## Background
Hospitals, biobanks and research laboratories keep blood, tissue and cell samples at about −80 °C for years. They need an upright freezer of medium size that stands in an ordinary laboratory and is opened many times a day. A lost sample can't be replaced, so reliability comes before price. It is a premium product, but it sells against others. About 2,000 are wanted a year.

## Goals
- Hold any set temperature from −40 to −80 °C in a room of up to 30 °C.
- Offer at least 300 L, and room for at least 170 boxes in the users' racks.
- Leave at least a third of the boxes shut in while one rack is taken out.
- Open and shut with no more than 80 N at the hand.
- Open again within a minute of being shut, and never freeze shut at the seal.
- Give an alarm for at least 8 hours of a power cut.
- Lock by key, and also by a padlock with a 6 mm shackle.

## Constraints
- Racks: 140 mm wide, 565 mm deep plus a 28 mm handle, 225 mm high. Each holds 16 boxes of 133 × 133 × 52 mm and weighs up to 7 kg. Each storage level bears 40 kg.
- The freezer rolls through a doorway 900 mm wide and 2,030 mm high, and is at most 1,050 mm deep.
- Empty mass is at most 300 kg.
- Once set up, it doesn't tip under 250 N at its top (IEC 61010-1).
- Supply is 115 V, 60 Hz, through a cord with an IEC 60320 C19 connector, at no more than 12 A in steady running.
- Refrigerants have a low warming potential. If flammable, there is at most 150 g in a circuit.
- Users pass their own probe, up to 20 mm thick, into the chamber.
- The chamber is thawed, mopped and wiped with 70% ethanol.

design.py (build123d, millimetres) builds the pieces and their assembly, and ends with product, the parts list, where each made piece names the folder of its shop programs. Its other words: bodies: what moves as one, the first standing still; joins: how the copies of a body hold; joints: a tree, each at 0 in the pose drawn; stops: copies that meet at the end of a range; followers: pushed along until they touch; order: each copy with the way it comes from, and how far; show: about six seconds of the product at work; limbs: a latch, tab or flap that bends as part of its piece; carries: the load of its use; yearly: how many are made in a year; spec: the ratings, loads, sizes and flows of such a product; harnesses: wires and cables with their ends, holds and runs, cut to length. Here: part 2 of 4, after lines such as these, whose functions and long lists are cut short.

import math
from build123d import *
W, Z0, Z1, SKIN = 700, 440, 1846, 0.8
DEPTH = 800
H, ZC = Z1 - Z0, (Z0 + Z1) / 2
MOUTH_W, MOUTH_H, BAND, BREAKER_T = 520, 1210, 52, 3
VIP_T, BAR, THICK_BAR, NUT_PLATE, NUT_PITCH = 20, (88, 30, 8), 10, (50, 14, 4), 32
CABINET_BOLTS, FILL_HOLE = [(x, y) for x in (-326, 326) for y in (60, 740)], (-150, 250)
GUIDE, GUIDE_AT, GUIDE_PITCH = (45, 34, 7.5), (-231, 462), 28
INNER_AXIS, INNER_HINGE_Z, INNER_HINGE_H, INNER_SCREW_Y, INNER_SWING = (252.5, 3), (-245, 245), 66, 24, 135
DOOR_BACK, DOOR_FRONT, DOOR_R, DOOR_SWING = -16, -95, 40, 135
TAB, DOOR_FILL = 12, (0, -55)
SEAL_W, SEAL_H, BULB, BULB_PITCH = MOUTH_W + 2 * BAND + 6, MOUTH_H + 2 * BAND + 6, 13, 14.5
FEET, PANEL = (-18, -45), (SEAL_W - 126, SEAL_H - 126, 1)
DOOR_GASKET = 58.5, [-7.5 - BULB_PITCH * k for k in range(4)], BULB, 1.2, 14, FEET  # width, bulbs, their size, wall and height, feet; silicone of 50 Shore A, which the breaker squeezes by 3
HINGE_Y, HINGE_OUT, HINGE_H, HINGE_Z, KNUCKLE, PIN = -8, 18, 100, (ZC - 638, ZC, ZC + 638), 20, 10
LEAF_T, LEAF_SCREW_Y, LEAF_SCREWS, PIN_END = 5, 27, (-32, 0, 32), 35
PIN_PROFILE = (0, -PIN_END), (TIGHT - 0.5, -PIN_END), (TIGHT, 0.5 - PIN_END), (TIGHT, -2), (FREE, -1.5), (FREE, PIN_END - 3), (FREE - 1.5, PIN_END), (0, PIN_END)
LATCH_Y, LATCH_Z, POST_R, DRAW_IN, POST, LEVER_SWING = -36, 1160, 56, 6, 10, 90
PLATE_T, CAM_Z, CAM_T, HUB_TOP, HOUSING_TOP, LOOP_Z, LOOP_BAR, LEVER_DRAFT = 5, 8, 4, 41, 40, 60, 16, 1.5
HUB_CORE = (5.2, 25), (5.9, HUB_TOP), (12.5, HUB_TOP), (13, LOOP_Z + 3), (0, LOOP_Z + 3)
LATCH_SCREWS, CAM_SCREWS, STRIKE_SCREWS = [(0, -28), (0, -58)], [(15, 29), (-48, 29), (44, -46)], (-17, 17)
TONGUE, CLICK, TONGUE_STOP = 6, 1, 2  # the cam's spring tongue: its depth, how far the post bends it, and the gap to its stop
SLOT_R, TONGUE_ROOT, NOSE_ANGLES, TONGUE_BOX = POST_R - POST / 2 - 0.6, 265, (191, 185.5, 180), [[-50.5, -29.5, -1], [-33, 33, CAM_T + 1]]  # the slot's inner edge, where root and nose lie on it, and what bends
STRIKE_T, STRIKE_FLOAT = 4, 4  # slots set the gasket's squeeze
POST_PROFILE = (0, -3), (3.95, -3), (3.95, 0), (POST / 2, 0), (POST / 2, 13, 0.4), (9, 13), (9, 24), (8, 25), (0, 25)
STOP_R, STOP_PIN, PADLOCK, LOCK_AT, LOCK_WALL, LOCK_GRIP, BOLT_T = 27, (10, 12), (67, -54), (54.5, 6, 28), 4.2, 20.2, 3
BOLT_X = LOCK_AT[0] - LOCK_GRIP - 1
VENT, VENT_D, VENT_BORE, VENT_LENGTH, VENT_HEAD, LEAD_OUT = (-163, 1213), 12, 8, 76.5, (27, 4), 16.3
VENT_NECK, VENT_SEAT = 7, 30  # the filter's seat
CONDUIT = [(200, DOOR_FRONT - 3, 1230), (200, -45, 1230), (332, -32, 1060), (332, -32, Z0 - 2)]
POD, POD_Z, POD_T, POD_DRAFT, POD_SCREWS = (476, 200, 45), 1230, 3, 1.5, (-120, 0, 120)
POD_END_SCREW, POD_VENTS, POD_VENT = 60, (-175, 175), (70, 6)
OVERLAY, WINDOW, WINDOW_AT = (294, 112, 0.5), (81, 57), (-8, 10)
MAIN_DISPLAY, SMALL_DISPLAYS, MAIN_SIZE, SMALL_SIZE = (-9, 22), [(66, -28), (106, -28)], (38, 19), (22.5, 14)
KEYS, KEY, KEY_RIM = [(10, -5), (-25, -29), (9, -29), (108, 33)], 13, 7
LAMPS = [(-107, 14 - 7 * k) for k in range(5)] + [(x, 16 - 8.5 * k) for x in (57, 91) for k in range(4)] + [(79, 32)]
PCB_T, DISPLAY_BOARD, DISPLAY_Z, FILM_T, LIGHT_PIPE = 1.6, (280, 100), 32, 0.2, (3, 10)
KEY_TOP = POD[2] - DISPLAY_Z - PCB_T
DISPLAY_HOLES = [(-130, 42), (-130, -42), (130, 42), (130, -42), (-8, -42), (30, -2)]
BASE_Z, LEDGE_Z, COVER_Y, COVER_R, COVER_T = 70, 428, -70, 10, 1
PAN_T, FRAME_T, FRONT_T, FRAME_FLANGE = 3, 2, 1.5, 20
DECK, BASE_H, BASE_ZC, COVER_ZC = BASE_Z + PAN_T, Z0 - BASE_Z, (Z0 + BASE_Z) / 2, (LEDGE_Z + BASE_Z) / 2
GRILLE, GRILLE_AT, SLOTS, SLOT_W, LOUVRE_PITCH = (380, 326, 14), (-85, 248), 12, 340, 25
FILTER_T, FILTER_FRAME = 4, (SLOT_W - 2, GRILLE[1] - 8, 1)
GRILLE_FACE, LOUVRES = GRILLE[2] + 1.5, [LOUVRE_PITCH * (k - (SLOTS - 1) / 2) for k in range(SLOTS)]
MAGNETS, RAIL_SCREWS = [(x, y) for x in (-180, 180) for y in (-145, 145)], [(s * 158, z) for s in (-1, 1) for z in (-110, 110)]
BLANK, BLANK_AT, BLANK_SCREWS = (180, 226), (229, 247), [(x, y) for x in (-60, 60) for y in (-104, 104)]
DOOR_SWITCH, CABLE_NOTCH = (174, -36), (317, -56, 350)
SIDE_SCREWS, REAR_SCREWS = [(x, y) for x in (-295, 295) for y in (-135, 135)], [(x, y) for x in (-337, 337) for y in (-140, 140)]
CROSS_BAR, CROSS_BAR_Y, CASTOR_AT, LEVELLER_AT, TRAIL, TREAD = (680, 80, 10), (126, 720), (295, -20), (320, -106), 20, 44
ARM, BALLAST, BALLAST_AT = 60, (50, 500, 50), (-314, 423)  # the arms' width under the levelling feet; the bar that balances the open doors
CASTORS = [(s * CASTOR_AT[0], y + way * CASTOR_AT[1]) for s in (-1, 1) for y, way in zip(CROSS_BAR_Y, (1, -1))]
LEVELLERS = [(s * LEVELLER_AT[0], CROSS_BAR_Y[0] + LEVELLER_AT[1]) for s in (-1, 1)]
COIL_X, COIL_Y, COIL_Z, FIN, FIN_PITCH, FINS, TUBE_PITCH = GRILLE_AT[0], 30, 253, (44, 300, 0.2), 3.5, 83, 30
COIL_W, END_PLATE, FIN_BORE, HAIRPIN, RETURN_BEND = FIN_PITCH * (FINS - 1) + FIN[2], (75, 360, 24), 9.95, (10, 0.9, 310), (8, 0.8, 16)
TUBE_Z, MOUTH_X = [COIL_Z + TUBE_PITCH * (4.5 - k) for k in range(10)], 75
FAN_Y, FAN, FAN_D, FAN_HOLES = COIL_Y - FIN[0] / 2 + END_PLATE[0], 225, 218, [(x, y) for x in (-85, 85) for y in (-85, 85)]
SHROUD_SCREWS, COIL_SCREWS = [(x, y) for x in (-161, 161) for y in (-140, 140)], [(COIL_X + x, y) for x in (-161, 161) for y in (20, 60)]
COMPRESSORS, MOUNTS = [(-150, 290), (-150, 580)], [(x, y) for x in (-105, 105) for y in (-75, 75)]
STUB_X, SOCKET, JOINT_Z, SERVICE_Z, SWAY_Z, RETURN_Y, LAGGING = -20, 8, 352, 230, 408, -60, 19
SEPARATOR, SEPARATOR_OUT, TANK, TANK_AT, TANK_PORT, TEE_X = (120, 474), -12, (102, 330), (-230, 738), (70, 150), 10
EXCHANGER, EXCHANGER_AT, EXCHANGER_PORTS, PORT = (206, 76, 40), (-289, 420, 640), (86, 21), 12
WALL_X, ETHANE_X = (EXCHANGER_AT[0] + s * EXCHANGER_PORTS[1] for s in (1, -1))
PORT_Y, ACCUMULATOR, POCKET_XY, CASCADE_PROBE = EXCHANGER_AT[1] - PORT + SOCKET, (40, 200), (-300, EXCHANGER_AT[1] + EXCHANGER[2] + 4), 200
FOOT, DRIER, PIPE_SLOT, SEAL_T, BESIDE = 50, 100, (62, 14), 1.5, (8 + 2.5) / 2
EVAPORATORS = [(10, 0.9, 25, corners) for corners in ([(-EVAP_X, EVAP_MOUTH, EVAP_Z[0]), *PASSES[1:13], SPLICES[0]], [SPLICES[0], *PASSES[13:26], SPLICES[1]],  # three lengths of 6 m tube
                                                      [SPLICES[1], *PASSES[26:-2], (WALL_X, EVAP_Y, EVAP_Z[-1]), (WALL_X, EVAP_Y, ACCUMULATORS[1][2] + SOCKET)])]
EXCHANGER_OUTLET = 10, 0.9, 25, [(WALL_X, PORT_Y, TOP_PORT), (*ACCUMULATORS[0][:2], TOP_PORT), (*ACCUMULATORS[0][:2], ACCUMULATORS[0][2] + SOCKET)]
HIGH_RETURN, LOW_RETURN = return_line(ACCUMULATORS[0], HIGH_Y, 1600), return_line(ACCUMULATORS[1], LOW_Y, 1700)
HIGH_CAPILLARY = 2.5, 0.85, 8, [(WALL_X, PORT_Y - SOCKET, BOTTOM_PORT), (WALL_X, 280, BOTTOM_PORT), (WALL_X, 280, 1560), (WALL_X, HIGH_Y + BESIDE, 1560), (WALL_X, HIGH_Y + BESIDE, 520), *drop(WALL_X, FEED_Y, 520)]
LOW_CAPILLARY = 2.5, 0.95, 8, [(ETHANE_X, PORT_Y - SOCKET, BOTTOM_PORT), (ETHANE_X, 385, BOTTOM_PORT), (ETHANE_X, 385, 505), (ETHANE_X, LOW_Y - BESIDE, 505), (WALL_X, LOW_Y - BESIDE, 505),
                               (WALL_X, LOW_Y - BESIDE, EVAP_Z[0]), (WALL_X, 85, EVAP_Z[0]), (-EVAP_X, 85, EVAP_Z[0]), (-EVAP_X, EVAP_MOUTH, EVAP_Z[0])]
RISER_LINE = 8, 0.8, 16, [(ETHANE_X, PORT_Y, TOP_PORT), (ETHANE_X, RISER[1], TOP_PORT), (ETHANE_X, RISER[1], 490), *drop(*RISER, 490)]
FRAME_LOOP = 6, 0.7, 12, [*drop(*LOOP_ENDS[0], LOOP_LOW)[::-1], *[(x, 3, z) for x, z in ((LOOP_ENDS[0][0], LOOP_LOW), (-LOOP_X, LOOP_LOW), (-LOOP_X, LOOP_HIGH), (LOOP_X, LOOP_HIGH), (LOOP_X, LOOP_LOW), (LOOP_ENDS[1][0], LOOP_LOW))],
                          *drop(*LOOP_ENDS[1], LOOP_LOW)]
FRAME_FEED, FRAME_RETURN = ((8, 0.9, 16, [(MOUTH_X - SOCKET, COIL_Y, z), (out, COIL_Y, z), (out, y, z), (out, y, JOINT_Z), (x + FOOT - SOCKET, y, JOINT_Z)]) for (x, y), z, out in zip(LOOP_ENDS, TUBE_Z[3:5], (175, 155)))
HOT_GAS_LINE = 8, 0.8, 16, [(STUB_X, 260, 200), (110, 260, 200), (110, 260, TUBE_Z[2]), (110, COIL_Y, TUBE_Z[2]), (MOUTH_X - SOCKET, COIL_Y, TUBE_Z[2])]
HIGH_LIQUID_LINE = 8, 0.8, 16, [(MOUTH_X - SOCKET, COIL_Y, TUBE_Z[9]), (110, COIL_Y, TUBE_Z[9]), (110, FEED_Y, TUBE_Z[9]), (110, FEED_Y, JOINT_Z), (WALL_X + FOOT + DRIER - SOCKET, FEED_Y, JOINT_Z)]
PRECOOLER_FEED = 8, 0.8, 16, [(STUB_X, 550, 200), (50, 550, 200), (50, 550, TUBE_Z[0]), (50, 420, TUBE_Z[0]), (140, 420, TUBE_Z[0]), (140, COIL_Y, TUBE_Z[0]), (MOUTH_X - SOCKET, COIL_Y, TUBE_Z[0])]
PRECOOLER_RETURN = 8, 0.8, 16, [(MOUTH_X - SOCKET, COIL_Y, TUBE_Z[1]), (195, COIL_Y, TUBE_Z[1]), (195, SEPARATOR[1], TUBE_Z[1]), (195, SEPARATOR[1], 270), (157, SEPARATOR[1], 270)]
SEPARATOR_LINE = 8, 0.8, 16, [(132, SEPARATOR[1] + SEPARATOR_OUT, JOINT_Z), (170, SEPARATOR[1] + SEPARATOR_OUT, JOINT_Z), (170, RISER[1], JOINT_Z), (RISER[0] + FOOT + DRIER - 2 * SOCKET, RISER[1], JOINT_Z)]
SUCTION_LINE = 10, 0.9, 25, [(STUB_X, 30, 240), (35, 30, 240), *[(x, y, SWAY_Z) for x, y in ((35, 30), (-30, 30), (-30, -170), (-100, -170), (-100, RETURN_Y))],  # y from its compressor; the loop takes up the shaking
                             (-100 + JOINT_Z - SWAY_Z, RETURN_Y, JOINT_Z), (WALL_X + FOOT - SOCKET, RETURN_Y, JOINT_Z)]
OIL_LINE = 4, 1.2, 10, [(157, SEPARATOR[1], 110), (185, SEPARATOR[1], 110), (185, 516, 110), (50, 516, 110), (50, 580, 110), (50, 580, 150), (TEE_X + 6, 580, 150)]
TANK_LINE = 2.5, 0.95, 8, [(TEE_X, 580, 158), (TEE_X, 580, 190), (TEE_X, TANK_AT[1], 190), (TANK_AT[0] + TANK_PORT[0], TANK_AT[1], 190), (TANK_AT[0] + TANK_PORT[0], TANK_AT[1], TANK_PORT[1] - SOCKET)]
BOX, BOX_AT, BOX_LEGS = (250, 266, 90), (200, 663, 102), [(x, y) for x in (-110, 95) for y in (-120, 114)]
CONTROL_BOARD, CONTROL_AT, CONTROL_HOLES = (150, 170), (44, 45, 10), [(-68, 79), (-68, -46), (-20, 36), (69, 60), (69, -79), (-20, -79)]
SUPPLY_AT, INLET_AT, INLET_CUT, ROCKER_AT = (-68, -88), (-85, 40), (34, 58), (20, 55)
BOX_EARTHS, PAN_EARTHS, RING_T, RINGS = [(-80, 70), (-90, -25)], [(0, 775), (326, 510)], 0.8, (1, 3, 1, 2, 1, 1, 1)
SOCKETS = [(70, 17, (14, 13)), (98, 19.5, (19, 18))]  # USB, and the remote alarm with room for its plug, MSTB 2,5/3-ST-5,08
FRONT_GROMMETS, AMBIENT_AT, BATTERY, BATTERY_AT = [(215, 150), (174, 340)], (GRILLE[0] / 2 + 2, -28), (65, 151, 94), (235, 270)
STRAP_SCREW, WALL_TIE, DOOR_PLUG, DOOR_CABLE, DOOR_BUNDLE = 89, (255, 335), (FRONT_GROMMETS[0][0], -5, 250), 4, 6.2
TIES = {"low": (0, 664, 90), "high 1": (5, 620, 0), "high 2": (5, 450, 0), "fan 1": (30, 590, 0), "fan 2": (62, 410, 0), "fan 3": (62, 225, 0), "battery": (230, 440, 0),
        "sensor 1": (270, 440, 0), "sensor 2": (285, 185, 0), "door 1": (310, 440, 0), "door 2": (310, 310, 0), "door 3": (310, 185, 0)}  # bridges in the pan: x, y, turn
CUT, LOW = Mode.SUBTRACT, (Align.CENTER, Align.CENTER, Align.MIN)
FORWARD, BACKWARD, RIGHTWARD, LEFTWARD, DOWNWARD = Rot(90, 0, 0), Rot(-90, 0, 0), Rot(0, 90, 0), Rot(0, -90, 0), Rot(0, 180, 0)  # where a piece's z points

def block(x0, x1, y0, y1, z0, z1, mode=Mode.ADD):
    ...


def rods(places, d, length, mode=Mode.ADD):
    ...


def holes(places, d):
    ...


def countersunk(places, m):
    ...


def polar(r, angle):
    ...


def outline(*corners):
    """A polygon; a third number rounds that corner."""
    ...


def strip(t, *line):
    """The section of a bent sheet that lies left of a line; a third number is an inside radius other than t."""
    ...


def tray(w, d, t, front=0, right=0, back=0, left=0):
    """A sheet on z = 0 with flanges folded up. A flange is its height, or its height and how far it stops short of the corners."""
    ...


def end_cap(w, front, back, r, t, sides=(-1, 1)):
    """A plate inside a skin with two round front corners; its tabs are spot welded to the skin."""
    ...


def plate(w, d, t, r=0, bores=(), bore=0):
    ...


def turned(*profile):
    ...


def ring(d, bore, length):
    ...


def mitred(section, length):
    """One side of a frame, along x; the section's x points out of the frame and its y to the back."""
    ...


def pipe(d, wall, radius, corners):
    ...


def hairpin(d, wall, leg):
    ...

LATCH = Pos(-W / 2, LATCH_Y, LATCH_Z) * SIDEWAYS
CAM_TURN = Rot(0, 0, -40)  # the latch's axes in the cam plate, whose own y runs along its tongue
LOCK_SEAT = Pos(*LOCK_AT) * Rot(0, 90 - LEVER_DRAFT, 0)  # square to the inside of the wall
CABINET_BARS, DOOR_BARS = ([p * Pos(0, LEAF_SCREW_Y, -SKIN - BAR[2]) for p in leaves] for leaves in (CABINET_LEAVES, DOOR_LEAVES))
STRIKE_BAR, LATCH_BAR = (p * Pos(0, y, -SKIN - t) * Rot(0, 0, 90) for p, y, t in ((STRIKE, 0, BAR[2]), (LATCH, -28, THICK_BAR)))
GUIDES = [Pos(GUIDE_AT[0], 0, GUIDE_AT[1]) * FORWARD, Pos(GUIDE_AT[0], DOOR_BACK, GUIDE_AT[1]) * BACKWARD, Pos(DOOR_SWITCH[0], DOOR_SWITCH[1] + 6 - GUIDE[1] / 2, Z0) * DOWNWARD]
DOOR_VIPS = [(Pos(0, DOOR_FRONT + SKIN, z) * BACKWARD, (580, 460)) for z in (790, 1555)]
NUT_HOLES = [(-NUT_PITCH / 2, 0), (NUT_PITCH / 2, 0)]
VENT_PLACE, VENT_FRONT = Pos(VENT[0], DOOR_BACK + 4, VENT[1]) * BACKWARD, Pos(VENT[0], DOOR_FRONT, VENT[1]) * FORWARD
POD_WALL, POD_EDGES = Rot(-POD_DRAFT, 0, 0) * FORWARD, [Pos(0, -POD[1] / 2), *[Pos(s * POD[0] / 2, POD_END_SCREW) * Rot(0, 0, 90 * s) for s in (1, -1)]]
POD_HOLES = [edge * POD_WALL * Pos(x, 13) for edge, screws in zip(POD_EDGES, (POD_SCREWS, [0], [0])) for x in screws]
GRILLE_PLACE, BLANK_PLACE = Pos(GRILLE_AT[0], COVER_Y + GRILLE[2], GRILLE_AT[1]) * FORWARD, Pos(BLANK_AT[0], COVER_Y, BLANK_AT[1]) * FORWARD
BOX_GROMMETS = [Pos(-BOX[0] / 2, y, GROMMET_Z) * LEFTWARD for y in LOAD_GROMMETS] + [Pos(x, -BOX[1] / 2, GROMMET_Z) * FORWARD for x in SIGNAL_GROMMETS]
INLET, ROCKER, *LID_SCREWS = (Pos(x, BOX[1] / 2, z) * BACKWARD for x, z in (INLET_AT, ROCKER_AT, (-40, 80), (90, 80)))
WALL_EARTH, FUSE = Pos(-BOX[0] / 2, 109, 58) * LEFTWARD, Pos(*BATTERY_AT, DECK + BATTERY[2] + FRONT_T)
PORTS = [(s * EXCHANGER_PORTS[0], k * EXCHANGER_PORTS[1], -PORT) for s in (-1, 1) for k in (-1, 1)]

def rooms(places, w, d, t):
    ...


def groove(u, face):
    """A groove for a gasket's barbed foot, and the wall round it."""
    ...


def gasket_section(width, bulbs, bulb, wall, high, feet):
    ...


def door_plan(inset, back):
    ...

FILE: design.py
def trim_section():
    with BuildSketch() as section:
        add(outline((0, 0), (0, 2), (-59, 2), (-59, 6, 1), (-77, 6, 1), (-77, 4), (-61, 4), (-61, 0)))
        for slot, wall in (groove(u, 2) for u in FEET):
            add(wall)
            add(slot, mode=CUT)
    return section.sketch


def make_trim_rail():
    return mitred(trim_section(), SEAL_W)


def make_trim_stile():
    return mitred(trim_section(), SEAL_H)


def make_gasket_rail():
    return mitred(gasket_section(*DOOR_GASKET), SEAL_W)


def make_gasket_stile():
    return mitred(gasket_section(*DOOR_GASKET), SEAL_H)


def make_door_panel():
    return plate(*PANEL, 0, [(VENT[0], ZC - VENT[1])], 98)


def make_door_foam():
    with BuildPart() as foam:
        extrude(Pos(0, 0, ZC) * door_plan(SKIN, DOOR_BACK - SKIN), H / 2 - SKIN, both=True)
        chamfer(foam.faces().sort_by(Axis.Y)[-1].edges(), 2)
        for z in (Z0, Z1):  # the caps' tabs
            extrude(Pos(0, 0, z) * (door_plan(0, DOOR_BACK) - door_plan(3 * SKIN, DOOR_BACK)), TAB, both=True, mode=CUT)
        with BuildSketch(Plane((0, DOOR_BACK, ZC), (1, 0, 0), (0, -1, 0))):
            for u in FEET:
                Rectangle(SEAL_W + 2 * u + 9, SEAL_H + 2 * u + 9)
                Rectangle(SEAL_W + 2 * u - 9, SEAL_H + 2 * u - 9, mode=CUT)
        extrude(amount=4, mode=CUT)
        block(-PANEL[0] / 2, PANEL[0] / 2, DOOR_BACK - SKIN, DOOR_BACK + 3, ZC - PANEL[1] / 2, ZC + PANEL[1] / 2)
        for place, size in DOOR_VIPS:
            rooms([place], *size, VIP_T)
        rooms(DOOR_BARS, *BAR)
        rooms([LATCH_BAR], *BAR[:2], THICK_BAR)
        rods([LATCH * Pos(0, 0, -12)], 10, 12, CUT)
        rods([p * Pos(s * GUIDE_PITCH / 2, 0, -8) for p in GUIDES[1:] for s in (-1, 1)], 3.5, 8, CUT)
        add(VENT_PLACE * turned((0, 0), (48.5, 0), (34.5, -18), (25, -18), (25, -90), (0, -90)), mode=CUT)
        add(pipe(16.2, 0, 35, CONDUIT), mode=CUT)
    return foam.part


def make_vent_cup():
    return turned((6.2, -18), (34.5, -18), (48.5, 0), (58, 0), (57.8, 2.5, 1), (47.3, 2.5), (33.3, -15.5), (6.2, -15.5))


def make_vent_sleeve():
    return ring(50, 44, DOOR_BACK - 14 - DOOR_FRONT - SKIN)


def make_vent_tube():  # M12 x 1 at the tip, screwdriver slot in the head
    r, bore, (head, high) = VENT_D / 2, VENT_BORE / 2, VENT_HEAD
    with BuildPart() as tube:
        add(turned((bore, -VENT_LENGTH), (r - 0.7, -VENT_LENGTH), (r, 0.7 - VENT_LENGTH), (r, 0), (head / 2, 0), (head / 2, high), (VENT_NECK / 2, high), (VENT_NECK / 2, 0.3 - VENT_SEAT), (bore, -VENT_SEAT)))
        rooms([(0, 0, high - 1.5)], 2, 2 * head, 1.5)
    return tube.part


def leaf_section():  # the sloping top of the wall stops the door against the other leaf
    slope = math.tan(math.radians(90 - DOOR_SWING / 2))
    return outline((11, 0), (42, 0), (41.7, LEAF_T), (15.6, LEAF_T, 1.5), (15, HINGE_OUT + 15 * slope), (10.7, HINGE_OUT + 10.7 * slope), (10.5, HINGE_OUT))


def make_hinge_leaf():
    with BuildPart() as leaf:
        extrude(Plane.YZ * leaf_section(), HINGE_H / 2, both=True)
        extrude(Plane.XZ * outline((-HINGE_H / 2, 0), (HINGE_H / 2, 0), (HINGE_H / 2 - 0.6, 30), (0.6 - HINGE_H / 2, 30)), 50, both=True, mode=Mode.INTERSECT)
        rods([Pos(1, 0, HINGE_OUT) * RIGHTWARD], KNUCKLE, HINGE_H / 2 - 1.5)
        block(2, HINGE_H / 2 - 2, 6, 12, HINGE_OUT - 3, HINGE_OUT + 3)
        rods([Pos(0, 0, HINGE_OUT) * RIGHTWARD], PIN, HINGE_H, CUT)
        countersunk([(x, LEAF_SCREW_Y, LEAF_T) for x in LEAF_SCREWS], 5)
    return leaf.part


def make_hinge_pin():
    return turned(*PIN_PROFILE)


# Latch; x to the front, y up, z away from the door's edge
def make_latch_plate():
    with BuildPart() as base:
        extrude(outline((-18, -78, 10), (20, -78, 10), (30, -66), (78, -66, 10), (78, -42, 10), (54, -36), (54, 38, 8), (-18, 38, 8)), PLATE_T)
        holes([(0, 0)], 10.2)
        holes([(0, STOP_R)], STOP_PIN[0] + 0.2)
        holes([PADLOCK], 8)
        block(BOLT_X - 3, BOLT_X + 3, -1, 22, 0, PLATE_T, CUT)  # takes the lock's bolt
        countersunk([(*p, PLATE_T) for p in LATCH_SCREWS], 5)
    return base.part


def make_cam_plate():  # the greased slot draws the post on to a concentric seat, and a spring tongue clicks in behind it
    seat, inner = POST_R + POST / 2, SLOT_R
    crest, back, relief = POST_R - POST / 2 + CLICK, inner - TONGUE, inner - TONGUE - TONGUE_STOP
    lead_in, peak, tip = NOSE_ANGLES
    with BuildPart() as cam:
        with BuildSketch(CAM_TURN) as shape:
            add(outline((54, -70, 10), (54, 38, 8), (-76, 38, 8), (-76, -70, 68)))
            with BuildSketch(mode=CUT):
                with BuildLine():
                    TangentArc(polar(relief, 179), polar(seat, 179), tangent=polar(1, 89))
                    RadiusArc(polar(seat, 179), polar(seat, 198), -seat)
                    TangentArc(polar(seat, 198), polar(seat + DRAW_IN, 252), tangent=polar(1, 288))
                    Polyline(polar(seat + DRAW_IN, 252), polar(85, 256), (24, -85), polar(inner, 285))
                    RadiusArc(polar(inner, 285), polar(inner, lead_in), inner)
                    nose = ThreePointArc(polar(inner, lead_in), polar(crest, peak), polar(inner, tip))
                    TangentArc(nose @ 1, polar(back, tip), tangent=nose % 1)
                    tongue = RadiusArc(polar(back, tip), polar(back, TONGUE_ROOT), -back)
                    foot = JernArc(tongue @ 1, tongue % 1, CAM_T / 2, 140)
                    Line(foot @ 1, polar(relief, 179))
                make_face()
            fillet([v for v in shape.vertices() if abs(v.X) < 25 and v.Y < -back], 2)
            SlotArc(Edge.make_circle(STOP_R, start_angle=90, end_angle=90 + LEVER_SWING), STOP_PIN[0] + 0.5, mode=CUT)
        extrude(amount=CAM_T)
        holes([(0, 0)], 25)
        with Locations(CAM_TURN):
            block(BOLT_X - 2.5, BOLT_X + 2.5, -1, 29, 0, CAM_T, CUT)  # the lock's bolt swings through
            countersunk([Pos(*p) * DOWNWARD for p in CAM_SCREWS], 4)
    return cam.part


def lever_outline(inset=0):
    with BuildSketch() as shape:
        add(outline((56, -72, 20), (56, 168, 70), (5, 248, 50), (-85.3, 258, 26), (-78, -72, 70)))
        if inset:
            offset(amount=-inset)
    return shape.sketch


def lever_housing(inset):
    with BuildSketch() as shape:
        add(lever_outline(inset) & outline((-99, -99), (99, -99), (99, HOUSING_TOP - inset), (-99, HOUSING_TOP - inset)))
        fillet(shape.vertices().group_by(Axis.Y)[-1], 9 - inset)
    return shape.sketch


def lock_seat():  # double-D hole for a cam lock of diameter 19, 16 across flats, and the recess for its head
    with BuildPart() as seat:
        with BuildSketch():
            Circle(9.9)
            Rectangle(20, 16.8, mode=Mode.INTERSECT)
        extrude(amount=-LOCK_WALL - 0.5, taper=2.5)
        add(turned((0, 0), (12, 0), (12.2, 3), (0, 3)))
    return LOCK_SEAT * seat.part


def lever_casting():
    rim, under = CAM_Z + CAM_T, LOOP_Z - 4
    with BuildPart() as lever:
        for way, high in ((1, 14), (-1, 6)):
            extrude(Pos(0, 0, LOOP_Z) * (lever_outline() - lever_outline(LOOP_BAR)), high, dir=(0, 0, way), taper=LEVER_DRAFT)
        fillet(lever.edges().group_by(Axis.Z)[-1] + lever.edges().group_by(Axis.Z)[0], 4.5)
        extrude(Pos(0, 0, LOOP_Z) * lever_housing(0), LOOP_Z - rim, dir=(0, 0, -1), taper=LEVER_DRAFT)
        with BuildPart():  # the loop's bars blend into the housing
            extrude(Plane.YZ * outline((HOUSING_TOP - 6, LOOP_Z - 18), (HOUSING_TOP - 1, LOOP_Z - 18), (HOUSING_TOP, LOOP_Z - 5.5, 11), (HOUSING_TOP + 14, LOOP_Z - 5), (HOUSING_TOP + 14, LOOP_Z), (HOUSING_TOP - 6, LOOP_Z)), 99, both=True)
            extrude(Pos(0, 0, LOOP_Z) * (lever_outline(3) - lever_outline(LOOP_BAR - 3)), 18, dir=(0, 0, -1), taper=LEVER_DRAFT, mode=Mode.INTERSECT)
        extrude(Pos(0, 0, rim) * lever_housing(5.3), under - rim, dir=(0, 0, 1), taper=LEVER_DRAFT, mode=CUT)
        extrude(Plane.XZ.offset(58) * outline((-27, rim), (32, rim), (31, under - 6), (-26, under - 6)), 20, mode=CUT)  # mouth for the strike's post
        add(turned((0, PLATE_T + 1), (10.5, PLATE_T + 1), (11.2, HUB_TOP - 8, 3), (17.5, HUB_TOP, 3), (18, under, 2), (27, under), (27, LOOP_Z), (26.5, LOOP_Z + 3), (0, LOOP_Z + 3)))
        add(turned((0, PLATE_T), (5.9, PLATE_T), *HUB_CORE), mode=CUT)
        for place, turn in zip(CAM_SCREWS, (0, 0, -90)):  # bosses run into the wall
            extrude(Pos(*place, rim) * Rot(0, 0, turn) * outline((-5, -5, 4.9), (5, -5, 4.9), (5, 8), (-5, 8)), under - rim, dir=(0, 0, 1), taper=-1)
        add(lock_seat(), mode=CUT)
        with BuildPart():  # padlock eye
            extrude(Pos(0, 0, rim) * outline((49, -63), (77, -63, 8), (77, -44, 8), (53, -44)), 10, taper=LEVER_DRAFT)
            extrude(Plane.XZ * outline((49, rim), (77, rim), (77, rim + 9), (49, rim + 10)), 70, mode=Mode.INTERSECT)
    return lever.part


def make_lever():
    with BuildPart() as lever:
        add(lever_casting())
        holes([(0, 0)], 14)
        holes([PADLOCK], 8)
        rods([(*p, CAM_Z + CAM_T) for p in CAM_SCREWS], 4, 11, CUT)
    return lever.part


def make_lever_cap():
    return turned((0, 2.8), (16.9, 2.8, 1.5), (17, 0), (13.5, 0), (13.4, -4.5), (12.6, -6), (11.6, -6), (11.5, 0, 0.8), (0, 0))


def make_lock_bolt():
    with BuildPart() as bolt:
        extrude(outline((-9, -9, 6), (9, -9, 6), (9, 6), (6, 14), (6, 26, 2), (-6, 26, 2), (-6, 14), (-9, 6)), BOLT_T)
        Box(7.2, 7.2, 2 * BOLT_T, mode=CUT)
    return bolt.part


def make_stop_pin():
    return Cylinder(STOP_PIN[0] / 2, STOP_PIN[1], align=LOW)


def make_strike_plate():
    with BuildPart() as strike:
        with BuildSketch():
            RectangleRounded(26, 50, 4)
            Circle(4, mode=CUT)
            with Locations(*[(0, y) for y in STRIKE_SCREWS]):
                SlotCenterToCenter(STRIKE_FLOAT, 5.5, mode=CUT)
        extrude(amount=STRIKE_T)
    return strike.part


def make_strike_post():
    return turned(*POST_PROFILE)


def make_oval_badge():
    with BuildPart() as badge:
        with BuildSketch():
            Ellipse(91, 36)
        extrude(amount=1.5)
    return badge.part


def make_oblong_badge():
    return plate(192, 50, 1.5, 5)


# Control pod; z out from the door
def pod_body(wall):
    (w, h, deep), lean = POD, math.tan(math.radians(POD_DRAFT))
    x, flat = w / 2 - wall, 203 - wall / 6
    with BuildPart() as body:
        extrude(Plane.XZ * outline((-x, 0), (x, 0), (x - lean * (33 - wall), 33 - wall * 0.7), (flat, deep - wall), (-flat, deep - wall), (lean * (33 - wall) - x, 33 - wall * 0.7)), h, both=True)
        extrude(Plane.YZ * outline((wall - h / 2, 0), (h / 2 - wall, 0), (h / 2 - wall - lean * deep, deep), (wall + lean * deep - h / 2, deep)), w, both=True, mode=Mode.INTERSECT)
        fillet(body.edges() - body.edges().group_by(Axis.Z)[0], 4 - wall)
    return body.part


def panel_openings(*displays):
    with BuildSketch() as openings:
        for places, (w, h) in displays:
            with Locations(*places):
                Rectangle(w + 0.6, h + 0.6)
        with Locations(*KEYS):
            RectangleRounded(KEY + 0.6, KEY + 0.6, 3.3)
    return openings.sketch


def pod_moulding():
    face, board, (vent, gap) = POD[2], DISPLAY_Z + PCB_T, POD_VENT
    with BuildPart() as pod:
        add(pod_body(0))
        add(pod_body(POD_T), mode=CUT)
        with BuildSketch(Plane.XY.offset(face)):
            RectangleRounded(OVERLAY[0] + 14, OVERLAY[1] + 16, 3.5)
            RectangleRounded(OVERLAY[0] + 8.5, OVERLAY[1] + 10.5, 1, mode=CUT)
        extrude(amount=4, taper=2)
        extrude(Pos(0, 0, face - POD_T) * panel_openings(([MAIN_DISPLAY], MAIN_SIZE), (SMALL_DISPLAYS, SMALL_SIZE)), POD_T, mode=CUT)
        holes(LAMPS, LIGHT_PIPE[0])
        with Locations(*DISPLAY_HOLES):
            add(turned((1.15, board), (3, board), (3.2, face - POD_T), (1.05, face - POD_T)))
        for x in POD_VENTS:  # the relief port breathes and the buzzer sounds through these
            extrude(Plane.XZ.offset(POD[1] / 2 - 5) * Pos(x, 0) * outline((-vent / 2, 0), (vent / 2, 0), (vent / 2 - 0.5, gap), (0.5 - vent / 2, gap)), 6, mode=CUT)
    return pod.part


def make_pod():
    with BuildPart() as pod:
        add(pod_moulding())
        rods([p * DOWNWARD for p in POD_HOLES], 4, POD_T + 1, CUT)
    return pod.part


def pod_angle(length, screws):  # its flange lies against the pod's wall
    with BuildPart() as angle:
        extrude(Plane.YZ * strip(1.5, (POD_T + 22 * math.tan(math.radians(POD_DRAFT)), 22), (POD_T, 0), (POD_T + 16, 0)), length / 2, both=True)
        rods([POD_WALL * Pos(x, 13) * DOWNWARD for x in screws], 2.6, 6, CUT)
    return angle.part


def make_pod_rail():
    return pod_angle(270, POD_SCREWS)


def make_pod_bracket():
    return pod_angle(40, [0])


def make_overlay():
    with BuildPart() as film:
        with BuildSketch():
            RectangleRounded(*OVERLAY[:2], 4)
            add(panel_openings((SMALL_DISPLAYS, SMALL_SIZE), (LAMPS, (4.4, 2.4))), mode=CUT)
            with Locations(WINDOW_AT):
                RectangleRounded(*WINDOW, 3, mode=CUT)
        extrude(amount=OVERLAY[2])
    return film.part


def make_face_film():  # unbroken, it seals the panel under the overlay; the keys are pressed through it
    return plate(*OVERLAY[:2], FILM_T, 4)


def make_display_window():  # a tinted filter over the temperature display
    with BuildPart() as window:
        with BuildSketch():
            with Locations(WINDOW_AT):
                RectangleRounded(WINDOW[0] - 0.4, WINDOW[1] - 0.4, 3)
            add(panel_openings(), mode=CUT)
        extrude(amount=OVERLAY[2])
    return window.part


def make_key_cap():  # z = 0 on the board; the socket grips the switch's square head, and the flange lies behind the pod's face
    ceiling = KEY_TOP - 1.5
    with BuildPart() as cap:
        for size, high in ((KEY + 2.5, 1), (KEY, KEY_TOP - KEY_RIM)):
            with BuildSketch(Plane.XY.offset(KEY_RIM)):
                RectangleRounded(size, size, 3)
            extrude(amount=high, taper=1)
        fillet(cap.edges().group_by(Axis.Z)[-1], 0.8)
        with BuildSketch(Plane.XY.offset(KEY_RIM)):
            RectangleRounded(KEY - 3, KEY - 3, 1.5)
        extrude(amount=ceiling - KEY_RIM, taper=1, mode=CUT)
        add(turned((0, 4.9), (2.7, 4.9), (2.85, ceiling), (0, ceiling)))
        rooms([(0, 0, 4.9)], 2.36, 2.36, 2.4)
        add(turned((0, 4.9), (1.1, 4.9), (1.05, ceiling), (0, ceiling)), mode=CUT)
    return cap.part


def make_display_board():
    return plate(*DISPLAY_BOARD, PCB_T, 2, DISPLAY_HOLES, 3.2)


# Base
def pan_places():
    return [(x + u, y + v) for x, y in COMPRESSORS for u, v in MOUNTS], [(BOX_AT[0] + x, BOX_AT[1] + y) for x, y in BOX_LEGS], [(BATTERY_AT[0], BATTERY_AT[1] + s * STRAP_SCREW) for s in (-1, 1)]


def make_base_pan():
    studs, legs, strap = pan_places()
    with BuildPart() as pan:
        with Locations((0, DEPTH / 2)):
            add(tray(W - 2 * (COVER_T + FRAME_T), DEPTH - 2 * (FRONT_T + FRAME_T), PAN_T, *[28] * 4))
        for places, d in ((CASTORS, 12.5), (LEVELLERS, 12), (studs, 6), (legs, 7.1), (COIL_SCREWS + strap + PAN_EARTHS, 4), ([SEPARATOR, TANK_AT], 9)):
            holes(places, d)
        rooms([Pos(x, y) * Rot(0, 0, turn) * Pos(s * 5, 0) for x, y, turn in TIES.values() for s in (-1, 1)], 4, 8, PAN_T)
    return pan.part


def make_cross_bar():  # carries the front castors, and the levelling feet on its two arms
    (w, d, t), inner, tip = CROSS_BAR, CROSS_BAR[0] / 2 - ARM, LEVELLER_AT[1] - 10
    with BuildPart() as bar:
        extrude(outline((-w / 2, tip, 10), (-inner, tip, 10), (-inner, -d / 2, 10), (inner, -d / 2, 10), (inner, tip, 10), (w / 2, tip, 10), (w / 2, d / 2, 3), (-w / 2, d / 2, 3)), t)
        for (x, y), size in ((CASTOR_AT, 12.5), (LEVELLER_AT, 10)):
            holes([(-x, y), (x, y)], size)
    return bar.part


def make_rear_bar():  # carries the rear castors and the tank
    x, y = CASTOR_AT
    with BuildPart() as bar:
        add(plate(*CROSS_BAR, 3, [(-x, y), (x, y)], 12.5))
        holes([(-TANK_AT[0], CROSS_BAR_Y[1] - TANK_AT[1])], 10)
    return bar.part


def make_ballast_bar():
    return plate(*BALLAST)


def make_side_frame():
    with BuildPart() as side:
        add(tray(DEPTH - 2 * FRONT_T, BASE_H, FRAME_T, back=(40, FRAME_FLANGE), left=FRAME_FLANGE, right=FRAME_FLANGE))
        extrude(outline((-270, -145, 15), (270, -145, 15), (270, 140, 15), (-270, 140, 15)), FRAME_T, mode=CUT)
        holes(SIDE_SCREWS, 2.6)
        rods([Pos(y - DEPTH / 2, BASE_H / 2, W / 2 - COVER_T - x) * FORWARD for x, y in CABINET_BOLTS if x > 0], 9, FRAME_T, CUT)
        rods([Pos(s * (DEPTH / 2 - FRONT_T), z, W / 2 - COVER_T - x) * Rot(0, -90 * s, 0) for s in (-1, 1) for x, z in REAR_SCREWS if x > 0], 2.6, FRAME_T, CUT)
    return side.part


def vents(x, y, columns, rows):
    with Locations((x, y)), GridLocations(110, 14, columns, rows):
        Box(100, 7, 2 * COVER_T, mode=CUT)


def make_side_cover():
    with BuildPart() as cover:
        add(plate(DEPTH - 2 * FRONT_T, BASE_H, COVER_T, 0, SIDE_SCREWS, 4))
        vents(0, 0, 4, 12)
    return cover.part


def make_rear_cover():
    with BuildPart() as cover:
        add(plate(W, BASE_H, COVER_T, 0, REAR_SCREWS, 4))
        vents(0, 50, 5, 12)
        rooms([(-BOX_AT[0], BOX_AT[2] + BOX[2] / 2 - BASE_ZC)], BOX[0] - 20, BOX[2] - 4, COVER_T)
    return cover.part


def make_base_front():
    with BuildPart() as front:
        add(plate(W, BASE_H, FRONT_T))
        rooms([(COIL_X, COIL_Z - BASE_ZC)], 280, FIN[1] - 10, FRONT_T)
        holes([(GRILLE_AT[0] + x, COVER_ZC + z - BASE_ZC) for x, z in RAIL_SCREWS], 2.6)
        holes([(x, z - BASE_ZC) for x, z in FRONT_GROMMETS], 16)
        rooms([(WALL_TIE[0], WALL_TIE[1] + s * 5 - BASE_ZC) for s in (-1, 1)], 8, 4, FRONT_T)
    return front.part


def cover_plan():
    return (-W / 2, 0), (-W / 2, COVER_Y, COVER_R), (W / 2, COVER_Y, COVER_R), (W / 2, 0)


def make_front_cover():
    with BuildPart() as cover:
        extrude(Pos(0, 0, BASE_Z) * strip(COVER_T, *cover_plan()), LEDGE_Z - BASE_Z)
        rooms([Pos(GRILLE_AT[0], COVER_Y, GRILLE_AT[1] + 1) * BACKWARD], GRILLE[0] + 3, GRILLE[1] + 2, COVER_T)
        rooms([BLANK_PLACE * DOWNWARD], BLANK[0] - 30, BLANK[1] - 36, COVER_T)  # bay for a chart recorder
        rods([BLANK_PLACE * Pos(*p) * DOWNWARD for p in BLANK_SCREWS], 2.6, COVER_T, CUT)
        block(W / 2 - COVER_T, W / 2, CABLE_NOTCH[1], 0, CABLE_NOTCH[2], LEDGE_Z, CUT)
    return cover.part


def make_cover_floor(sides=(-1, 1)):
    return end_cap(W - 2 * COVER_T, COVER_Y + COVER_T, 0, COVER_R, COVER_T, sides)


def make_cover_ledge():  # upside down
    with BuildPart() as ledge:
        add(make_cover_floor([1]))
        block(-W / 2, -CABLE_NOTCH[0], CABLE_NOTCH[1], 0, 0, COVER_T, CUT)
        rooms([(-DOOR_SWITCH[0], DOOR_SWITCH[1])], 18.2, 24.2, COVER_T)
    return ledge.part


def make_grille_rail():
    web, front = GRILLE[0] / 2 + 2, COVER_Y + GRILLE[2]
    with BuildPart() as rail:
        extrude(strip(1.2, (web - 27, front), (web, front), (web, 0), (web - 44, 0)), (LEDGE_Z - BASE_Z) / 2 - COVER_T, both=True)
        rods([Pos(x, 0, z) * FORWARD for x, z in RAIL_SCREWS if x > 0], 4.5, 1.2, CUT)
        rods([Pos(*AMBIENT_AT) * LEFTWARD], 9, 1.2, CUT)
    return rail.part


def louvre_slot():
    with BuildPart() as slot:
        for z, low, high, short in ((FILTER_FRAME[2] + FILTER_T, -5, 4.5, 0.8), (GRILLE_FACE, -12, 5, 0)):
            with BuildSketch(Plane.XY.offset(z)), Locations((0, (low + high) / 2)):
                Rectangle(SLOT_W - short, high - low)
        loft()
    return slot.part


def make_grille():  # z = 0 on the rails
    (w, h, _), face, back = GRILLE, GRILLE_FACE, FILTER_FRAME[2] + FILTER_T
    with BuildPart() as grille:
        with BuildSketch():
            RectangleRounded(w, h, 3)
        extrude(amount=face, taper=1)
        fillet(grille.edges().group_by(Axis.Z)[-1], 1)
        with BuildSketch():
            RectangleRounded(w - 5, h - 5, 1)
        extrude(amount=face - 2.5, taper=1, mode=CUT)
        for s in (-1, 1):  # ribs that close the blades' ends and hold the filter
            extrude(Plane.XZ * outline(*[(s * (SLOT_W / 2 + x), z) for x, z in ((-0.3, 0), (1.5, 0), (1.8, face - 2.5), (-0.6, face - 2.5))]), h / 2 - 2, both=True)
        for y in LOUVRES:  # a sloping blade under each slot
            extrude(Plane.YZ * outline((y - 12, face), (y - 5, back), (y - 8, back), (y - 13.4, face - 2.5)), SLOT_W / 2, both=True)
            add(Pos(0, y) * louvre_slot(), mode=CUT)
        with Locations(*MAGNETS):
            add(turned((3.05, 0), (4.5, 0), (4.7, face - 2), (2.5, face - 2), (2.6, 3), (3.05, 3)))
    return grille.part


def make_filter():
    return plate(SLOT_W + 1, GRILLE[1] - 4, FILTER_T)


def make_filter_frame():  # backs the filter against the fan's draught, and bears on the rails
    w, h, t = FILTER_FRAME
    with BuildPart() as grid:
        with BuildSketch():
            RectangleRounded(w, h, 3)
            with GridLocations((w - 14) / 4, (h - 14) / 4, 4, 4):
                RectangleRounded((w - 14) / 4 - 6, (h - 14) / 4 - 6, 3, mode=CUT)
        extrude(amount=t)
    return grid.part


def make_blank_plate():
    return plate(*BLANK, COVER_T, 3, BLANK_SCREWS, 4)


# Condenser
def make_fin_pack():
    with BuildPart() as pack:
        with Locations(*[(0, 0, FIN_PITCH * k) for k in range(FINS)]):
            Box(*FIN, align=LOW)
        rods([(0, z - COIL_Z) for z in TUBE_Z], FIN_BORE + 2 * FIN[2], COIL_W)
        holes([(0, z - COIL_Z) for z in TUBE_Z], FIN_BORE)
    return pack.part


def make_hairpin():
    return hairpin(*HAIRPIN)


def make_return_bend():
    return hairpin(*RETURN_BEND)


def make_end_plate():  # x to the back
    wide, high, flange = END_PLATE
    x, z = (FIN[0] - wide) / 2, COIL_W / 2
    with BuildPart() as end:
        add(tray(wide, high, FRONT_T, front=(flange, 3), right=flange, back=(flange, 3)))
        holes([(x, z - COIL_Z) for z in TUBE_Z], 10.1)
        rods([Pos(wide / 2, y, u - z) * LEFTWARD for u, y in SHROUD_SCREWS if u > 0], 2.6, FRONT_T, CUT)
        rods([Pos(x + y - COIL_Y, s * high / 2, u - COIL_X - z) * Rot(90 * s, 0, 0) for u, y in COIL_SCREWS if u > 0 for s in (-1, 1)], 4.5, FRONT_T, CUT)
    return end.part


def make_fan_plate():  # its flanges roof and floor the fins, so that the fan draws only through the grille
    wide = COIL_W + 2 * END_PLATE[2]
    with BuildPart() as shroud:
        for turn in (0, 180):
            extrude(Rot(0, 0, turn) * Plane.YZ.location * strip(FRONT_T, (0, 0), (FIN[1] / 2 + 2, 0), (FIN[1] / 2 + 2, END_PLATE[0] + FRONT_T)), COIL_W / 2 - 1, both=True)
        Box(wide, FIN[1] - 2, FRONT_T, align=LOW)
        holes([(0, 0)], FAN_D)
        holes(FAN_HOLES, 4.5)
        holes(SHROUD_SCREWS, 4)
    return shroud.part


def make_reducer():
    return ring(8, 2.6, 2 * SOCKET)


def make_riser():
    return pipe(*RISER_LINE)


def make_upper_evaporator():
    return pipe(*EVAPORATORS[0])


def make_middle_evaporator():
    return pipe(*EVAPORATORS[1])


def make_lower_evaporator():
    return pipe(*EVAPORATORS[2])


def make_nipple():
    return ring(8, 6.4, 2 * SOCKET)


def make_exchanger_outlet():
    return pipe(*EXCHANGER_OUTLET)


def make_high_return():
    return pipe(*HIGH_RETURN)


def make_low_return():
    return pipe(*LOW_RETURN)


def make_frame_loop():  # condensing propane warms the gasket's seat
    return pipe(*FRAME_LOOP)

def make_frame_feed():
    return pipe(*FRAME_FEED)


def make_frame_return():
    return pipe(*FRAME_RETURN)


def make_low_capillary():
    return pipe(*LOW_CAPILLARY)


def make_high_capillary():
    return pipe(*HIGH_CAPILLARY)


def make_separator_line():
    return pipe(*SEPARATOR_LINE)


def make_high_liquid_line():
    return pipe(*HIGH_LIQUID_LINE)


def make_hot_gas_line():
    return pipe(*HOT_GAS_LINE)


def make_precooler_feed():
    return pipe(*PRECOOLER_FEED)


def make_precooler_return():
    return pipe(*PRECOOLER_RETURN)


def make_suction_line():
    return pipe(*SUCTION_LINE)


def make_tank_line():
    return pipe(*TANK_LINE)


def make_oil_line():
    return pipe(*OIL_LINE)


# Electrics
def make_box():
    with BuildPart() as box:
        add(tray(*BOX[:2], FRONT_T, BOX[2], BOX[2], BOX[2] - 1.5, BOX[2]))  # the back wall clears the bend of the lid, which is screwed to it
        holes(BOX_LEGS, 4.5)
        holes([(SUPPLY_AT[0] + s * 27.5, SUPPLY_AT[1]) for s in (-1, 1)], 3.4)
        holes([(CONTROL_AT[0] + x, CONTROL_AT[1] + y) for x, y in CONTROL_HOLES], 4.2)
        rods(BOX_EARTHS + [WALL_EARTH * DOWNWARD], 4, FRONT_T, CUT)
        rods([p * DOWNWARD for p in BOX_GROMMETS], 16, FRONT_T, CUT)
        rods([p * DOWNWARD for p in LID_SCREWS], 2.6, FRONT_T, CUT)
        for place, size in ((INLET, INLET_CUT), (ROCKER, (19.2, 13)), *((Pos(x, BOX[1] / 2, z) * BACKWARD, size) for x, z, size in SOCKETS)):
            rooms([place * DOWNWARD], *size, FRONT_T)
    return box.part


def make_box_lid():
    with BuildPart() as lid:
        with Locations((0, -0.75)):
            add(tray(BOX[0] + 5, BOX[1] + 3.5, 1, 16, 16, (16, 20), 16))
        rods([Pos(-p.position.X, BOX[1] / 2, BOX[2] + 1 - p.position.Z) * BACKWARD for p in LID_SCREWS], 4.5, 1, CUT)
    return lid.part


def make_earth_tab():
    return plate(25, 25, PAN_T, 2, [(0, 0)], 4)


def make_control_board():
    return plate(*CONTROL_BOARD, PCB_T, 2, CONTROL_HOLES, 3.2)


def make_battery_strap():
    x, y, high = BATTERY[0] / 2 + FRONT_T, BATTERY[1] / 2 + FRONT_T, BATTERY[2]
    with BuildPart() as strap:
        extrude(Plane.YZ * strip(FRONT_T, (-STRAP_SCREW - 8, 0), (-y, 0), (-y, high), (y, high), (y, 0), (STRAP_SCREW + 8, 0)), 12, both=True)
        extrude(Plane.XZ * strip(FRONT_T, (-x, high - 15), (-x, high), (x, high), (x, high - 15)), 10, both=True)
        holes([(0, -STRAP_SCREW), (0, STRAP_SCREW)], 4.5)
    return strap.part


# Bought parts
def pan_screw(d, length, head, high, tip=0):
    with BuildPart() as screw:
        add(turned((0, -length), (d / 2 - tip * 0.4, -length), (d / 2, tip - length + 0.01), (d / 2, 0), (head / 2, 0), (head / 2, high, high / 2), (0, high)))
        for w, h in ((d, d / 5), (d / 5, d)):
            rooms([(0, 0, high / 2)], w, h, high)
    return screw.part


def hexagon(af, z, high, mode=Mode.ADD):
    extrude(Pos(0, 0, z) * outline(*[polar(af / math.sqrt(3), 60 * k) for k in range(6)]), high, mode=mode)


def socket_screw(af, *profile):
    with BuildPart() as screw:
        add(turned(*profile))
        hexagon(af, profile[-1][1] - 0.7 * af, af, CUT)
    return screw.part


def flat_screw(d, length):
    return socket_screw(0.6 * d, (0, -length), (d / 2, -length), (d / 2, -0.62 * d), (1.12 * d, 0), (0, 0))


def shoulder_screw(shoulder, length, thread, threaded, head, high):
    return socket_screw(shoulder / 2, (0, -threaded), (thread / 2, -threaded), (thread / 2, 0), (shoulder / 2, 0), (shoulder / 2, length), (head / 2, length), (head / 2, length + high), (0, length + high))


def nut(d, af, high, shank=0):
    """With a shank it is a bolt."""
    with BuildPart() as part:
        hexagon(af, 0, high)
        rods([(0, 0, -shank)], d, shank or high, Mode.ADD if shank else CUT)
    return part.part


def grommet(hole, bore, t):
    r = hole / 2
    return turned((bore / 2, 2, 0.4), (r + 2.5, 2, 0.8), (r + 2.5, 0), (r, 0), (r, -t), (r + 1.2, -t), (r, -t - 2), (bore / 2, -t - 2, 0.4))


def solid(*steps):
    """A bought unit from its blocks (six numbers) and rounds (places, diameter, length); CUT at the end of one takes it away."""
    with BuildPart() as unit:
        for step in steps:
            (rods if isinstance(step[0], list) else block)(*step)
    return unit.part


def make_inner_hinge(pin):
    y, z, half = INNER_AXIS[1] - INNER_SCREW_Y, MOUTH_W / 2 - INNER_AXIS[0], INNER_HINGE_H / 2
    with BuildPart() as leaf:
        add(solid((-half, half, y, 8, 0, 2.5), (-half, 0, y, y + 2, 0, z), ([Pos(0, y, z) * LEFTWARD], 9, half), ([Pos(0, y, z) * RIGHTWARD], 5, 13) if pin else ([Pos(0, y, z) * LEFTWARD], 5.1, 15, CUT)))
        countersunk([(*p, 2.5) for p in NUT_HOLES], 4)
    return leaf.part


def make_compressor():  # z = 0 on the pan
    stubs = [(-30, 200, 8), (30, 240, 10), (0, 150, 4)]
    mouth = STUB_X + SOCKET - COMPRESSORS[0][0]
    with BuildPart() as compressor:
        with BuildSketch(Plane.XY.offset(11)):
            RectangleRounded(230, 160, 75)
        extrude(amount=200)
        fillet(compressor.edges().group_by(Axis.Z)[-1] + compressor.edges().group_by(Axis.Z)[0], 35)
        with Locations((0, 0, 8)):
            add(plate(240, 180, 3, 15, MOUNTS, 16))
        block(-40, 40, 70, 120, 75, 145)  # start relay, capacitor and overload protector
        for y, z, d in stubs:
            rods([Pos(mouth, y, z - DECK) * LEFTWARD], d + 2.4, 40)
            rods([Pos(mouth, y, z - DECK) * LEFTWARD], d + 0.2, SOCKET, CUT)
    return compressor.part


def make_compressor_mount():
    return turned((4.5, 0), (15, 0), (14, 8), (8, 8), (8, 11), (11, 11), (10, 16), (4.5, 16))


def make_exchanger():  # x is up: propane boils upward on the +y side, ethane condenses downward on the other
    (w, d, t), (x, y), ports = EXCHANGER, EXCHANGER_PORTS, PORTS
    return solid((-w / 2, w / 2, -d / 2, d / 2, 0, t), (ports, PORT + 0.4, PORT), (ports, 8.2, SOCKET, CUT), (ports[-1:], 10.2, SOCKET, CUT), (ports, 6, 30, CUT), *[(-x - 3, x + 3, s * y - 12, s * y + 12, 10, 30, CUT) for s in (-1, 1)])


def make_accumulator():  # liquid stays round the standpipe
    r, h = ACCUMULATOR[0] / 2, ACCUMULATOR[1]
    return turned((5.1, 0), (6.2, 0), (6.2, 10), (r, 22), (r, h - 22), (5.2, h - 10), (5.2, h), (4.1, h), (4.1, h - SOCKET), (3.2, h - SOCKET), (3.2, h - 10), (r - 1.2, h - 23), (r - 1.2, 23), (5, 11), (5, h - 35), (4, h - 35), (4, SOCKET), (5.1, SOCKET))


def make_tank():  # z = 0 on the cross bar
    r, h, (x, z) = TANK[0] / 2, TANK[1], (TANK_PORT[0], TANK_PORT[1] - DECK - CROSS_BAR[2])
    with BuildPart() as tank:
        add(turned((0, -25), (4, -25), (4, 0), (r, 0, 20), (r, h, 20), (0, h), (0, h - 2), (r - 2, h - 2, 18), (r - 2, 2, 18), (0, 2)))
        add(pipe(6, 1.7, 10, [(r - 3, 0, z - 25), (x, 0, z - 25), (x, 0, z)]))
    return tank.part


def make_tee():  # its tail goes into the compressor; the run takes the oil line and the branch the tank's capillary
    x = TEE_X - STUB_X
    return solid(([RIGHTWARD], 4, 20), ([Pos(20, 0) * RIGHTWARD], 7, x - 6), ([(x, 0)], 5, 16), ([RIGHTWARD], 2.4, x + 6, CUT), ([Pos(x + 6, 0) * RIGHTWARD], 4.2, SOCKET, CUT), ([(x, 0)], 1.5, 8, CUT), ([(x, 0, 8)], 2.6, SOCKET, CUT))


def make_separator():  # z = 0 on the pan
    inlet, oil, service = (Pos(45, 0, z - DECK) * LEFTWARD for z in (270, 110, SERVICE_Z))
    outlet = Pos(20, SEPARATOR_OUT, JOINT_Z - DECK) * LEFTWARD
    return solid(([(0, 0)], 60, 227), ([(0, 0, -14)], 8, 14), ([inlet, outlet], 11, 20), ([oil, service], 7, 20), ([(0, SEPARATOR_OUT, 227)], 12, JOINT_Z - DECK - 221), ([inlet, outlet], 8.2, SOCKET, CUT), ([oil, service], 4.2, SOCKET, CUT),
                 ([(0, 14, 219)], 6.4, SOCKET, CUT))


def make_pipe_sleeve():  # from the compressor's shell to the cabinet's floor
    d, _, radius, ((_, y, z), *corners, (_, end, _)) = SUCTION_LINE
    with BuildPart() as sleeve:
        add(pipe(d + 2 * LAGGING, LAGGING, radius, [(STUB_X - 13, y, z), *corners, (WALL_X, end, JOINT_Z), (WALL_X, end, Z0 - SEAL_T)]))
        rods([Pos(STUB_X + SOCKET, y, z) * LEFTWARD], d + 2.4, 30, CUT)
    return sleeve.part


def make_drier():
    half = (9, 17), (3.2, 10), (3.2, SOCKET), (4.1, SOCKET), (4.1, 0), (5.2, 0), (5.2, 9), (10, 16)
    return turned(*half, *[(r, DRIER - z) for r, z in half[::-1]])


def make_fan_frame():
    with BuildPart() as fan:
        for z in (0, 76):
            with Locations((0, 0, z)):
                add(plate(FAN, FAN, 4, 20, FAN_HOLES, 4.5))
        rods([(0, 0)], FAN - 1, 80)
        holes([(0, 0)], FAN_D)
        block(-FAN_D / 2, FAN_D / 2, -4, 4, 74, 80)
        block(-4, 4, -FAN_D / 2, FAN_D / 2, 74, 80)
        rods([(0, 0, 66)], 90, 14)
        rods([(0, 0, 20)], 12, 46)
    return fan.part


def make_fan_guard():
    with BuildPart() as guard:
        for r in range(8, FAN_D // 2 + 2, 10):
            add(turned((r - 1, 1.5), (r + 1, 1.5), (r + 1, 3.5), (r - 1, 3.5)))
        for turn in (45, 135):
            add(Rot(0, 0, turn) * plate(2 * math.hypot(*FAN_HOLES[0]), 3, 1.5))
        rods(FAN_HOLES, 10, 1.5)
        holes(FAN_HOLES, 4.5)
    return guard.part


def make_impeller():
    with BuildPart() as impeller:
        add(turned((0, 10), (45, 10), (45, 65.5), (6.05, 65.5), (6.05, 20), (0, 20)))
        with PolarLocations(0, 5), Locations(Pos(73, 0, 38) * Rot(35, 0, 0)):
            Box(60, 60, 2)
    return impeller.part


def make_castor_fork():  # z = 0 under the pan
    with BuildPart() as fork:
        add(turned((5.05, -8), (29, -8), (29, -13), (5.05, -13)))
        for side in (-TREAD / 2 - 4, TREAD / 2 + 1):
            extrude(Plane.YZ.offset(side) * outline((-11, -13), (11, -13), (TRAIL + 9, -43), (TRAIL + 9, -53, 6), (TRAIL - 9, -53, 6)), 3)
        rods([Pos(-TREAD / 2 - 4, TRAIL, 25 - BASE_Z) * RIGHTWARD], 8, TREAD + 8)
    return fork.part


def make_probe_clip():
    with BuildPart() as clip:
        with BuildSketch():
            for wall, mode in ((0.4, Mode.ADD), (0, CUT)):
                for y, r in ((0, 4), (7, 3)):
                    with Locations((0, y)):
                        Circle(r + wall, mode=mode)
                with Locations((0, 3.5)):
                    Rectangle(4 + 2 * wall, 7, mode=mode)
            Rectangle(6.5, 5, align=(Align.CENTER, Align.MAX), mode=CUT)
        extrude(amount=10, both=True)
    return clip.part


def make_edge_trim():  # on the two edges of the notch that the door's cable passes
    wide, high = -CABLE_NOTCH[1] - 4, LEDGE_Z - CABLE_NOTCH[2] - COVER_T
    return solid((-2.2, 1.2, -2, wide, -5, 1.5), (-2.2, 1.2, -2, 1.5, -5, high), (-COVER_T, 0, -2, wide, -5, 0, CUT), (-COVER_T, 0, -2, 0, -5, high, CUT))


def make_switch_plunger():
    with BuildPart() as plunger:
        extrude(Plane.YZ * outline((-8, -24), (8, -24), (8, 0), (7, 0), (-8, -8.7)), 3, both=True)
    return plunger.part
